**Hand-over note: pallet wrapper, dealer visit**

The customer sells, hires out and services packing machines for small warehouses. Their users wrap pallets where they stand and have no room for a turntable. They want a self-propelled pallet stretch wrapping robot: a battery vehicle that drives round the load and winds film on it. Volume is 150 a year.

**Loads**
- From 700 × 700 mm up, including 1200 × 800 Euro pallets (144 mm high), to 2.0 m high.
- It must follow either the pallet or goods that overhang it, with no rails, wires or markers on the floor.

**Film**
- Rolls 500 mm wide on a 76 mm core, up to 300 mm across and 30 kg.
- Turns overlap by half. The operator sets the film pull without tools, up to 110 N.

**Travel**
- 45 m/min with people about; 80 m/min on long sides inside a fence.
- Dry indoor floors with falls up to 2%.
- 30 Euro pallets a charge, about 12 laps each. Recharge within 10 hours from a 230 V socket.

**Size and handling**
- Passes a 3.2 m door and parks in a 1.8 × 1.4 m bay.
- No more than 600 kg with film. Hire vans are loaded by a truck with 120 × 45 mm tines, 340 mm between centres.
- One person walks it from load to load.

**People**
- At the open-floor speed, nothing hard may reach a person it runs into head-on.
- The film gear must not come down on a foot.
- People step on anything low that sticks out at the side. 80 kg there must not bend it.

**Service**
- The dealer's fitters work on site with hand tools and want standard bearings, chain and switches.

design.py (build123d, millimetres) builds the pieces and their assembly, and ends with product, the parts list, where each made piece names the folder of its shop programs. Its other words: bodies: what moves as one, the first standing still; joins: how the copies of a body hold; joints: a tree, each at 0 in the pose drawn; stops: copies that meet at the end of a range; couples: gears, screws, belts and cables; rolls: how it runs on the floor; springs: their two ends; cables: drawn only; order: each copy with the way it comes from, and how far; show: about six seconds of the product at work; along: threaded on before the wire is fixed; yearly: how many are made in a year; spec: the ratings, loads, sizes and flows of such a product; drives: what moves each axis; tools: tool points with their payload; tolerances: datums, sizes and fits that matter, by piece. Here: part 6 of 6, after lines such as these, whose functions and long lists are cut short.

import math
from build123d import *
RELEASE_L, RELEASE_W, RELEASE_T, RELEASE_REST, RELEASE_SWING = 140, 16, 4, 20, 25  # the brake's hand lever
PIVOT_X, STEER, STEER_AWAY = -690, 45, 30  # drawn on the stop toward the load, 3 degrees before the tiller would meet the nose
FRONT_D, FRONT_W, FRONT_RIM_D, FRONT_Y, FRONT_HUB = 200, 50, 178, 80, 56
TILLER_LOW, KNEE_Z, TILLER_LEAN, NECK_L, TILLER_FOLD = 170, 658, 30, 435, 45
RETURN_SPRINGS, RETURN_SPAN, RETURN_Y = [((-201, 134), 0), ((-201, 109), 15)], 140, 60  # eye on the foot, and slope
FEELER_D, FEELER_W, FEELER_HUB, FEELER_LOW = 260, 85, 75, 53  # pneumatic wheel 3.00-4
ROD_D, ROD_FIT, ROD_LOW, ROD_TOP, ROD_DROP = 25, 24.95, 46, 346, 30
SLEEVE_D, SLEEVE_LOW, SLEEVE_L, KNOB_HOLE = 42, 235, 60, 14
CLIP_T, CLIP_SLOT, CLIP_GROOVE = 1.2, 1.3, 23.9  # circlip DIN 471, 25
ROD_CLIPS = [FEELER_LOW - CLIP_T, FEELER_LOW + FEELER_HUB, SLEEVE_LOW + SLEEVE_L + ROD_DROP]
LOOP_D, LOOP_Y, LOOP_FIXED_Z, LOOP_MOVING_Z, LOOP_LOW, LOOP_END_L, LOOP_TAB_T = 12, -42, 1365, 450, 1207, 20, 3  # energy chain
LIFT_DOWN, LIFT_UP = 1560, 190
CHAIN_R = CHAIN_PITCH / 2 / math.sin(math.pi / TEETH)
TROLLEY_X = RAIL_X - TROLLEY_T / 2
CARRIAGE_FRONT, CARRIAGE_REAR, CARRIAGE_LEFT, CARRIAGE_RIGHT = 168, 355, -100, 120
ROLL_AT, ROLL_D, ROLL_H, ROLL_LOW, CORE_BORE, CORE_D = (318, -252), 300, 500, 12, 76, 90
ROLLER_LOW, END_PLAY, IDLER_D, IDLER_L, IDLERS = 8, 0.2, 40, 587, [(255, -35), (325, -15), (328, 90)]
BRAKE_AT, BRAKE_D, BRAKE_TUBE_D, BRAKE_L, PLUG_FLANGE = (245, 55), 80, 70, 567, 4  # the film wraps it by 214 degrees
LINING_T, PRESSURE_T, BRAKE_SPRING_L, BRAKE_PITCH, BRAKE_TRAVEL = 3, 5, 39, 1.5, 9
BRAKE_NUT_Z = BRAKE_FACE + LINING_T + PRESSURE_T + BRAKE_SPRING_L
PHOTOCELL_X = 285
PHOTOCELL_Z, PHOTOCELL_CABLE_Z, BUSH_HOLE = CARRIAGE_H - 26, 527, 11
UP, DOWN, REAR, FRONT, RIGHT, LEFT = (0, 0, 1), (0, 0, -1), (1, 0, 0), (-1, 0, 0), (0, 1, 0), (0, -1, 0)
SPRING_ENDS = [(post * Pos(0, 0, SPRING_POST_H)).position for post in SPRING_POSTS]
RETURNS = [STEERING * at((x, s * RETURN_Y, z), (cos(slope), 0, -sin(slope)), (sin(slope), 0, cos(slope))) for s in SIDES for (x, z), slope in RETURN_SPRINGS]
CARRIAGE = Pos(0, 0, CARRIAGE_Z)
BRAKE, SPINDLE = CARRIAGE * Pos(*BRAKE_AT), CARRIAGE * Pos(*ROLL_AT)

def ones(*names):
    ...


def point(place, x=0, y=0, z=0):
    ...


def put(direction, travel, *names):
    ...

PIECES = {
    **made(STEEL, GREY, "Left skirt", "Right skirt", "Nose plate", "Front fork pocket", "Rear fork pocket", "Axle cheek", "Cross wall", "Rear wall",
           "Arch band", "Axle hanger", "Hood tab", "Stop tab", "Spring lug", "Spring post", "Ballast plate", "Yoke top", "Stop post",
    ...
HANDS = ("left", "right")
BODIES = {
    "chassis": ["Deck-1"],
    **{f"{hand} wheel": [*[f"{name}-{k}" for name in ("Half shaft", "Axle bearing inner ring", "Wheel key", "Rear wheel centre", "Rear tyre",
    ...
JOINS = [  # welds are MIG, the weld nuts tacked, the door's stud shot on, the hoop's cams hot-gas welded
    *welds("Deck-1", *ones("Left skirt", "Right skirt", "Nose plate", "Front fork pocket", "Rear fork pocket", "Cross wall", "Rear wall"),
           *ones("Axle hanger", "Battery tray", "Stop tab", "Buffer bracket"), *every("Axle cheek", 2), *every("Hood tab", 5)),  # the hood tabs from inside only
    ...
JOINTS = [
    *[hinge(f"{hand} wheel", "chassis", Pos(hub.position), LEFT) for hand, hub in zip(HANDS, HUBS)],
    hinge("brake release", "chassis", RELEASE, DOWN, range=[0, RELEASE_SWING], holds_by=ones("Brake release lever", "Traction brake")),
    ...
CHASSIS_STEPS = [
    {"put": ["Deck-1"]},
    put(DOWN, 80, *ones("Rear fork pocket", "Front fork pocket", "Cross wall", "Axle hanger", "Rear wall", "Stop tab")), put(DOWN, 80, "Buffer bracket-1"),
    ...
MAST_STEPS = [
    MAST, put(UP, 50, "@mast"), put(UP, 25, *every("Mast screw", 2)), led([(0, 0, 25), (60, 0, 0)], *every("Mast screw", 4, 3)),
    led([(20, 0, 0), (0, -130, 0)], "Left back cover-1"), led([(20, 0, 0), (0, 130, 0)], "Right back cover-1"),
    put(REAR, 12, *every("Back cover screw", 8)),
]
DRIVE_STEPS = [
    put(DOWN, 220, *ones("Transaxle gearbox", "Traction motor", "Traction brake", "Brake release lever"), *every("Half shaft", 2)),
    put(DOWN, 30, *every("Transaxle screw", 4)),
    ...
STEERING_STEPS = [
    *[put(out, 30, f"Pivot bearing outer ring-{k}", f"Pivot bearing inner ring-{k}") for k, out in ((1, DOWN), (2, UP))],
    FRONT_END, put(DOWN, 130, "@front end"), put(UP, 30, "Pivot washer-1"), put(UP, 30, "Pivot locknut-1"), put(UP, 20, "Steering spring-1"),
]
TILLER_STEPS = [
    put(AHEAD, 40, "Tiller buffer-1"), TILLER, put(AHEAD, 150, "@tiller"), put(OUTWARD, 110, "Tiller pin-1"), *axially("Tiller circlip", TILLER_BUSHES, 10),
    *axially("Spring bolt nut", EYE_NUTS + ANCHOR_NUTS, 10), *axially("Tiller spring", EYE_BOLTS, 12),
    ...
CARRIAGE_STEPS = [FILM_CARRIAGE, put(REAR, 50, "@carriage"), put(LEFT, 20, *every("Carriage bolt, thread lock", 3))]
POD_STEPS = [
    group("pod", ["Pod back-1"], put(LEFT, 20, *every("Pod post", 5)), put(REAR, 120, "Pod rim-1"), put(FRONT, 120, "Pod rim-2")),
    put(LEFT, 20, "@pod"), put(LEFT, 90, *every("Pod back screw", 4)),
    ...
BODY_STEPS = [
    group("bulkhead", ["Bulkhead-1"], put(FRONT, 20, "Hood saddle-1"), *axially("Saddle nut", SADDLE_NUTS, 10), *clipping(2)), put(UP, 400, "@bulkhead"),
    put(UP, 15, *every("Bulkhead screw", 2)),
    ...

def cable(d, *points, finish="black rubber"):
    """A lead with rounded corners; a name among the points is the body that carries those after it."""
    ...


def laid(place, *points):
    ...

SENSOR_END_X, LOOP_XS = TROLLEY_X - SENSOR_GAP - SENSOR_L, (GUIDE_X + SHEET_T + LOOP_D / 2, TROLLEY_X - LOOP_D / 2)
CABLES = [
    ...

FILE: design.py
    cable(4, "lift",
          *laid(CARRIAGE, *[(LOOP_XS[1] - 3, LOOP_Y, LOOP_MOVING_Z + z) for z in (LOOP_END_L, 50)], (TROLLEY_X - 14, 0, PHOTOCELL_CABLE_Z),
                (CARRIAGE_FRONT + 24, 0, PHOTOCELL_CABLE_Z), (CARRIAGE_FRONT + 24, 0, PHOTOCELL_Z), (PHOTOCELL_X, 0, PHOTOCELL_Z),
                (PHOTOCELL_X, CARRIAGE_RIGHT - 30, PHOTOCELL_Z))),
]


def wrapping(run):
    """It drives so far along the load: the feeler rolls on it, and the film turns roll and rollers."""
    rollers = {"left front wheel": FRONT_D, "right front wheel": FRONT_D, "feeler wheel": -FEELER_D, "film roll": ROLL_D, "brake roller": -BRAKE_D,
               **{f"idler {k}": IDLER_D for k in (1, 2, 3)}}
    return {"roll": run, **{joint: math.degrees(2 * run / d) for joint, d in rollers.items()}}


product = {
    "name": "Self-propelled pallet stretch wrapping robot",
    "yearly": 150,
    "pieces": PIECES,
    "bodies": BODIES,
    "joins": JOINS,
    "joints": JOINTS,
    "stops": [{"joint": "steering", "at": 0, "between": ["Striker-1", "Return buffer-1"]},
              {"joint": "steering", "at": STEER + STEER_AWAY, "between": ["Stop post-1", "Steering buffer-1"]},
              *[{"joint": "brake release", "at": end, "between": ones("Brake release lever", "Traction brake")} for end in (0, RELEASE_SWING)],
              {"joint": "tiller", "at": 0, "between": ["Tiller pad-1", "Tiller buffer-1"]},
              {"joint": "tiller", "at": TILLER_FOLD, "between": ["Fold stop bar-1", "Yoke cheek-1"]},
              {"joint": "feeler height", "at": -ROD_DROP, "between": ["Rod circlip-3", "Rod sleeve-1"]},
              {"joint": "feeler height", "at": SLEEVE_LOW - ROD_CLIPS[1] - CLIP_T, "between": ["Rod circlip-2", "Rod sleeve-1"]},
              {"joint": "lift", "at": -LIFT_DOWN, "between": ["Trolley plate-1", "Trolley buffer-1"]},
              {"joint": "lift", "at": LIFT_UP, "between": ["Trolley plate-1", "Trolley buffer-2"]},
              {"joint": "film tension", "at": 360 * BRAKE_TRAVEL / BRAKE_PITCH, "between": ["Brake nut-1", "Brake shaft-1"]}],
    # The sprocket drives the trolley, whose comb is meshed with the chain; the couple is written from the trolley
    "couples": [{"follows": "lift sprocket", "drive": "lift", "ratio": math.degrees(1 / CHAIN_R),
                 "between": ["Drive sprocket-1", "Chain lug-1"], "belt": "Lift chain-1"},
                {"follows": "top sprocket", "drive": "lift sprocket", "between": ["Top sprocket-1", "Drive sprocket-1"], "belt": "Lift chain-1"}],
    "springs": [{"copy": "Steering spring-1", "from": ["chassis", list(SPRING_ENDS[0])], "to": ["steering", list(SPRING_ENDS[1])]},
                *[{"copy": f"Tiller spring-{k}", "from": ["tiller", point(place)], "to": ["steering", point(place, z=RETURN_SPAN)]}
                  for k, place in enumerate(RETURNS, 1)],
                {"copy": "Brake spring-1", "from": ["lift", point(BRAKE, z=BRAKE_NUT_Z - BRAKE_SPRING_L)], "to": ["film tension", point(BRAKE, z=BRAKE_NUT_Z)]}],
    "rolls": {"along": FRONT, "wheels": [["left wheel", "Rear tyre-1"], ["right wheel", "Rear tyre-2"]]},  # the steered wheels roll too
    # The rear tyres pass on 2.45 m/s2 of braking. From 50 m/min the trip takes 30 mm, 50 ms of reaction 42 and the stop 142: 214 of the 230 mm ahead of the
    # tiller's foot. From 90 m/min it takes 565, so that speed is for a fenced track. In a corner 50 m/min asks 1.1 m/s2, and the machine tips at 2.95.
    # The lift raises 650 N; the sliders bear 1250 N in all, which adds 150 N greased and 375 dry.
    # One motor and its brake work both wheels through the differential; each wheel is listed with half the torque
    "drives": [*[{"joint": f"{hand} wheel", "by": ["Traction motor-1", f"Half shaft-{k}"], "rated": 30, "peak": 100, "speed": 690, "brake": True}
                 for k, hand in enumerate(HANDS, 1)],
               {"joint": "lift", "by": ["Lift gearmotor-1", "Lift output shaft-1"], "rated": 1050, "peak": 2100, "speed": 83, "brake": True}],
    "tools": [{"on": "Lower core ring-1", "at": point(SPINDLE, z=ROLL_LOW + 30), "payload_kg": 30}],
    "cables": CABLES,
    "order": [*CHASSIS_STEPS, *MAST_STEPS, *DRIVE_STEPS, *STEERING_STEPS, *CARRIAGE_STEPS,
              *POD_STEPS, *BODY_STEPS, *TILLER_STEPS, put(UP, 480, "Film core-1", "Film roll-1")],
    "show": [{"move": {"steering": STEER, "lift": -LIFT_DOWN}, "seconds": 1.5}, {"light": True, "seconds": 0.3},
             {"move": {**wrapping(1000), "lift": LIFT_UP}, "seconds": 3.2}, {"move": {"steering": 0, "lift": 0}, "seconds": 1.2}],
    "spec": {"size": [1631, 1223, None], "grams": 490000, "volts": 24, "watts": 1000,
             "work": [{"drive": "lift", "by": "motor", "out": "lift", "travel": LIFT_DOWN + LIFT_UP, "newtons": 300, "rated": 1050}]},
    "tolerances": {"Roller plug": {"features": [{"at": [31.03, 0, 10], "size": [-0.015, 0.015]}]},
                   "Brake roller tube": {"features": [{"at": [31, 0, z], "size": [-0.015, 0.015]} for z in (9, BRAKE_L - 2 * PLUG_FLANGE - 9)]}},
}
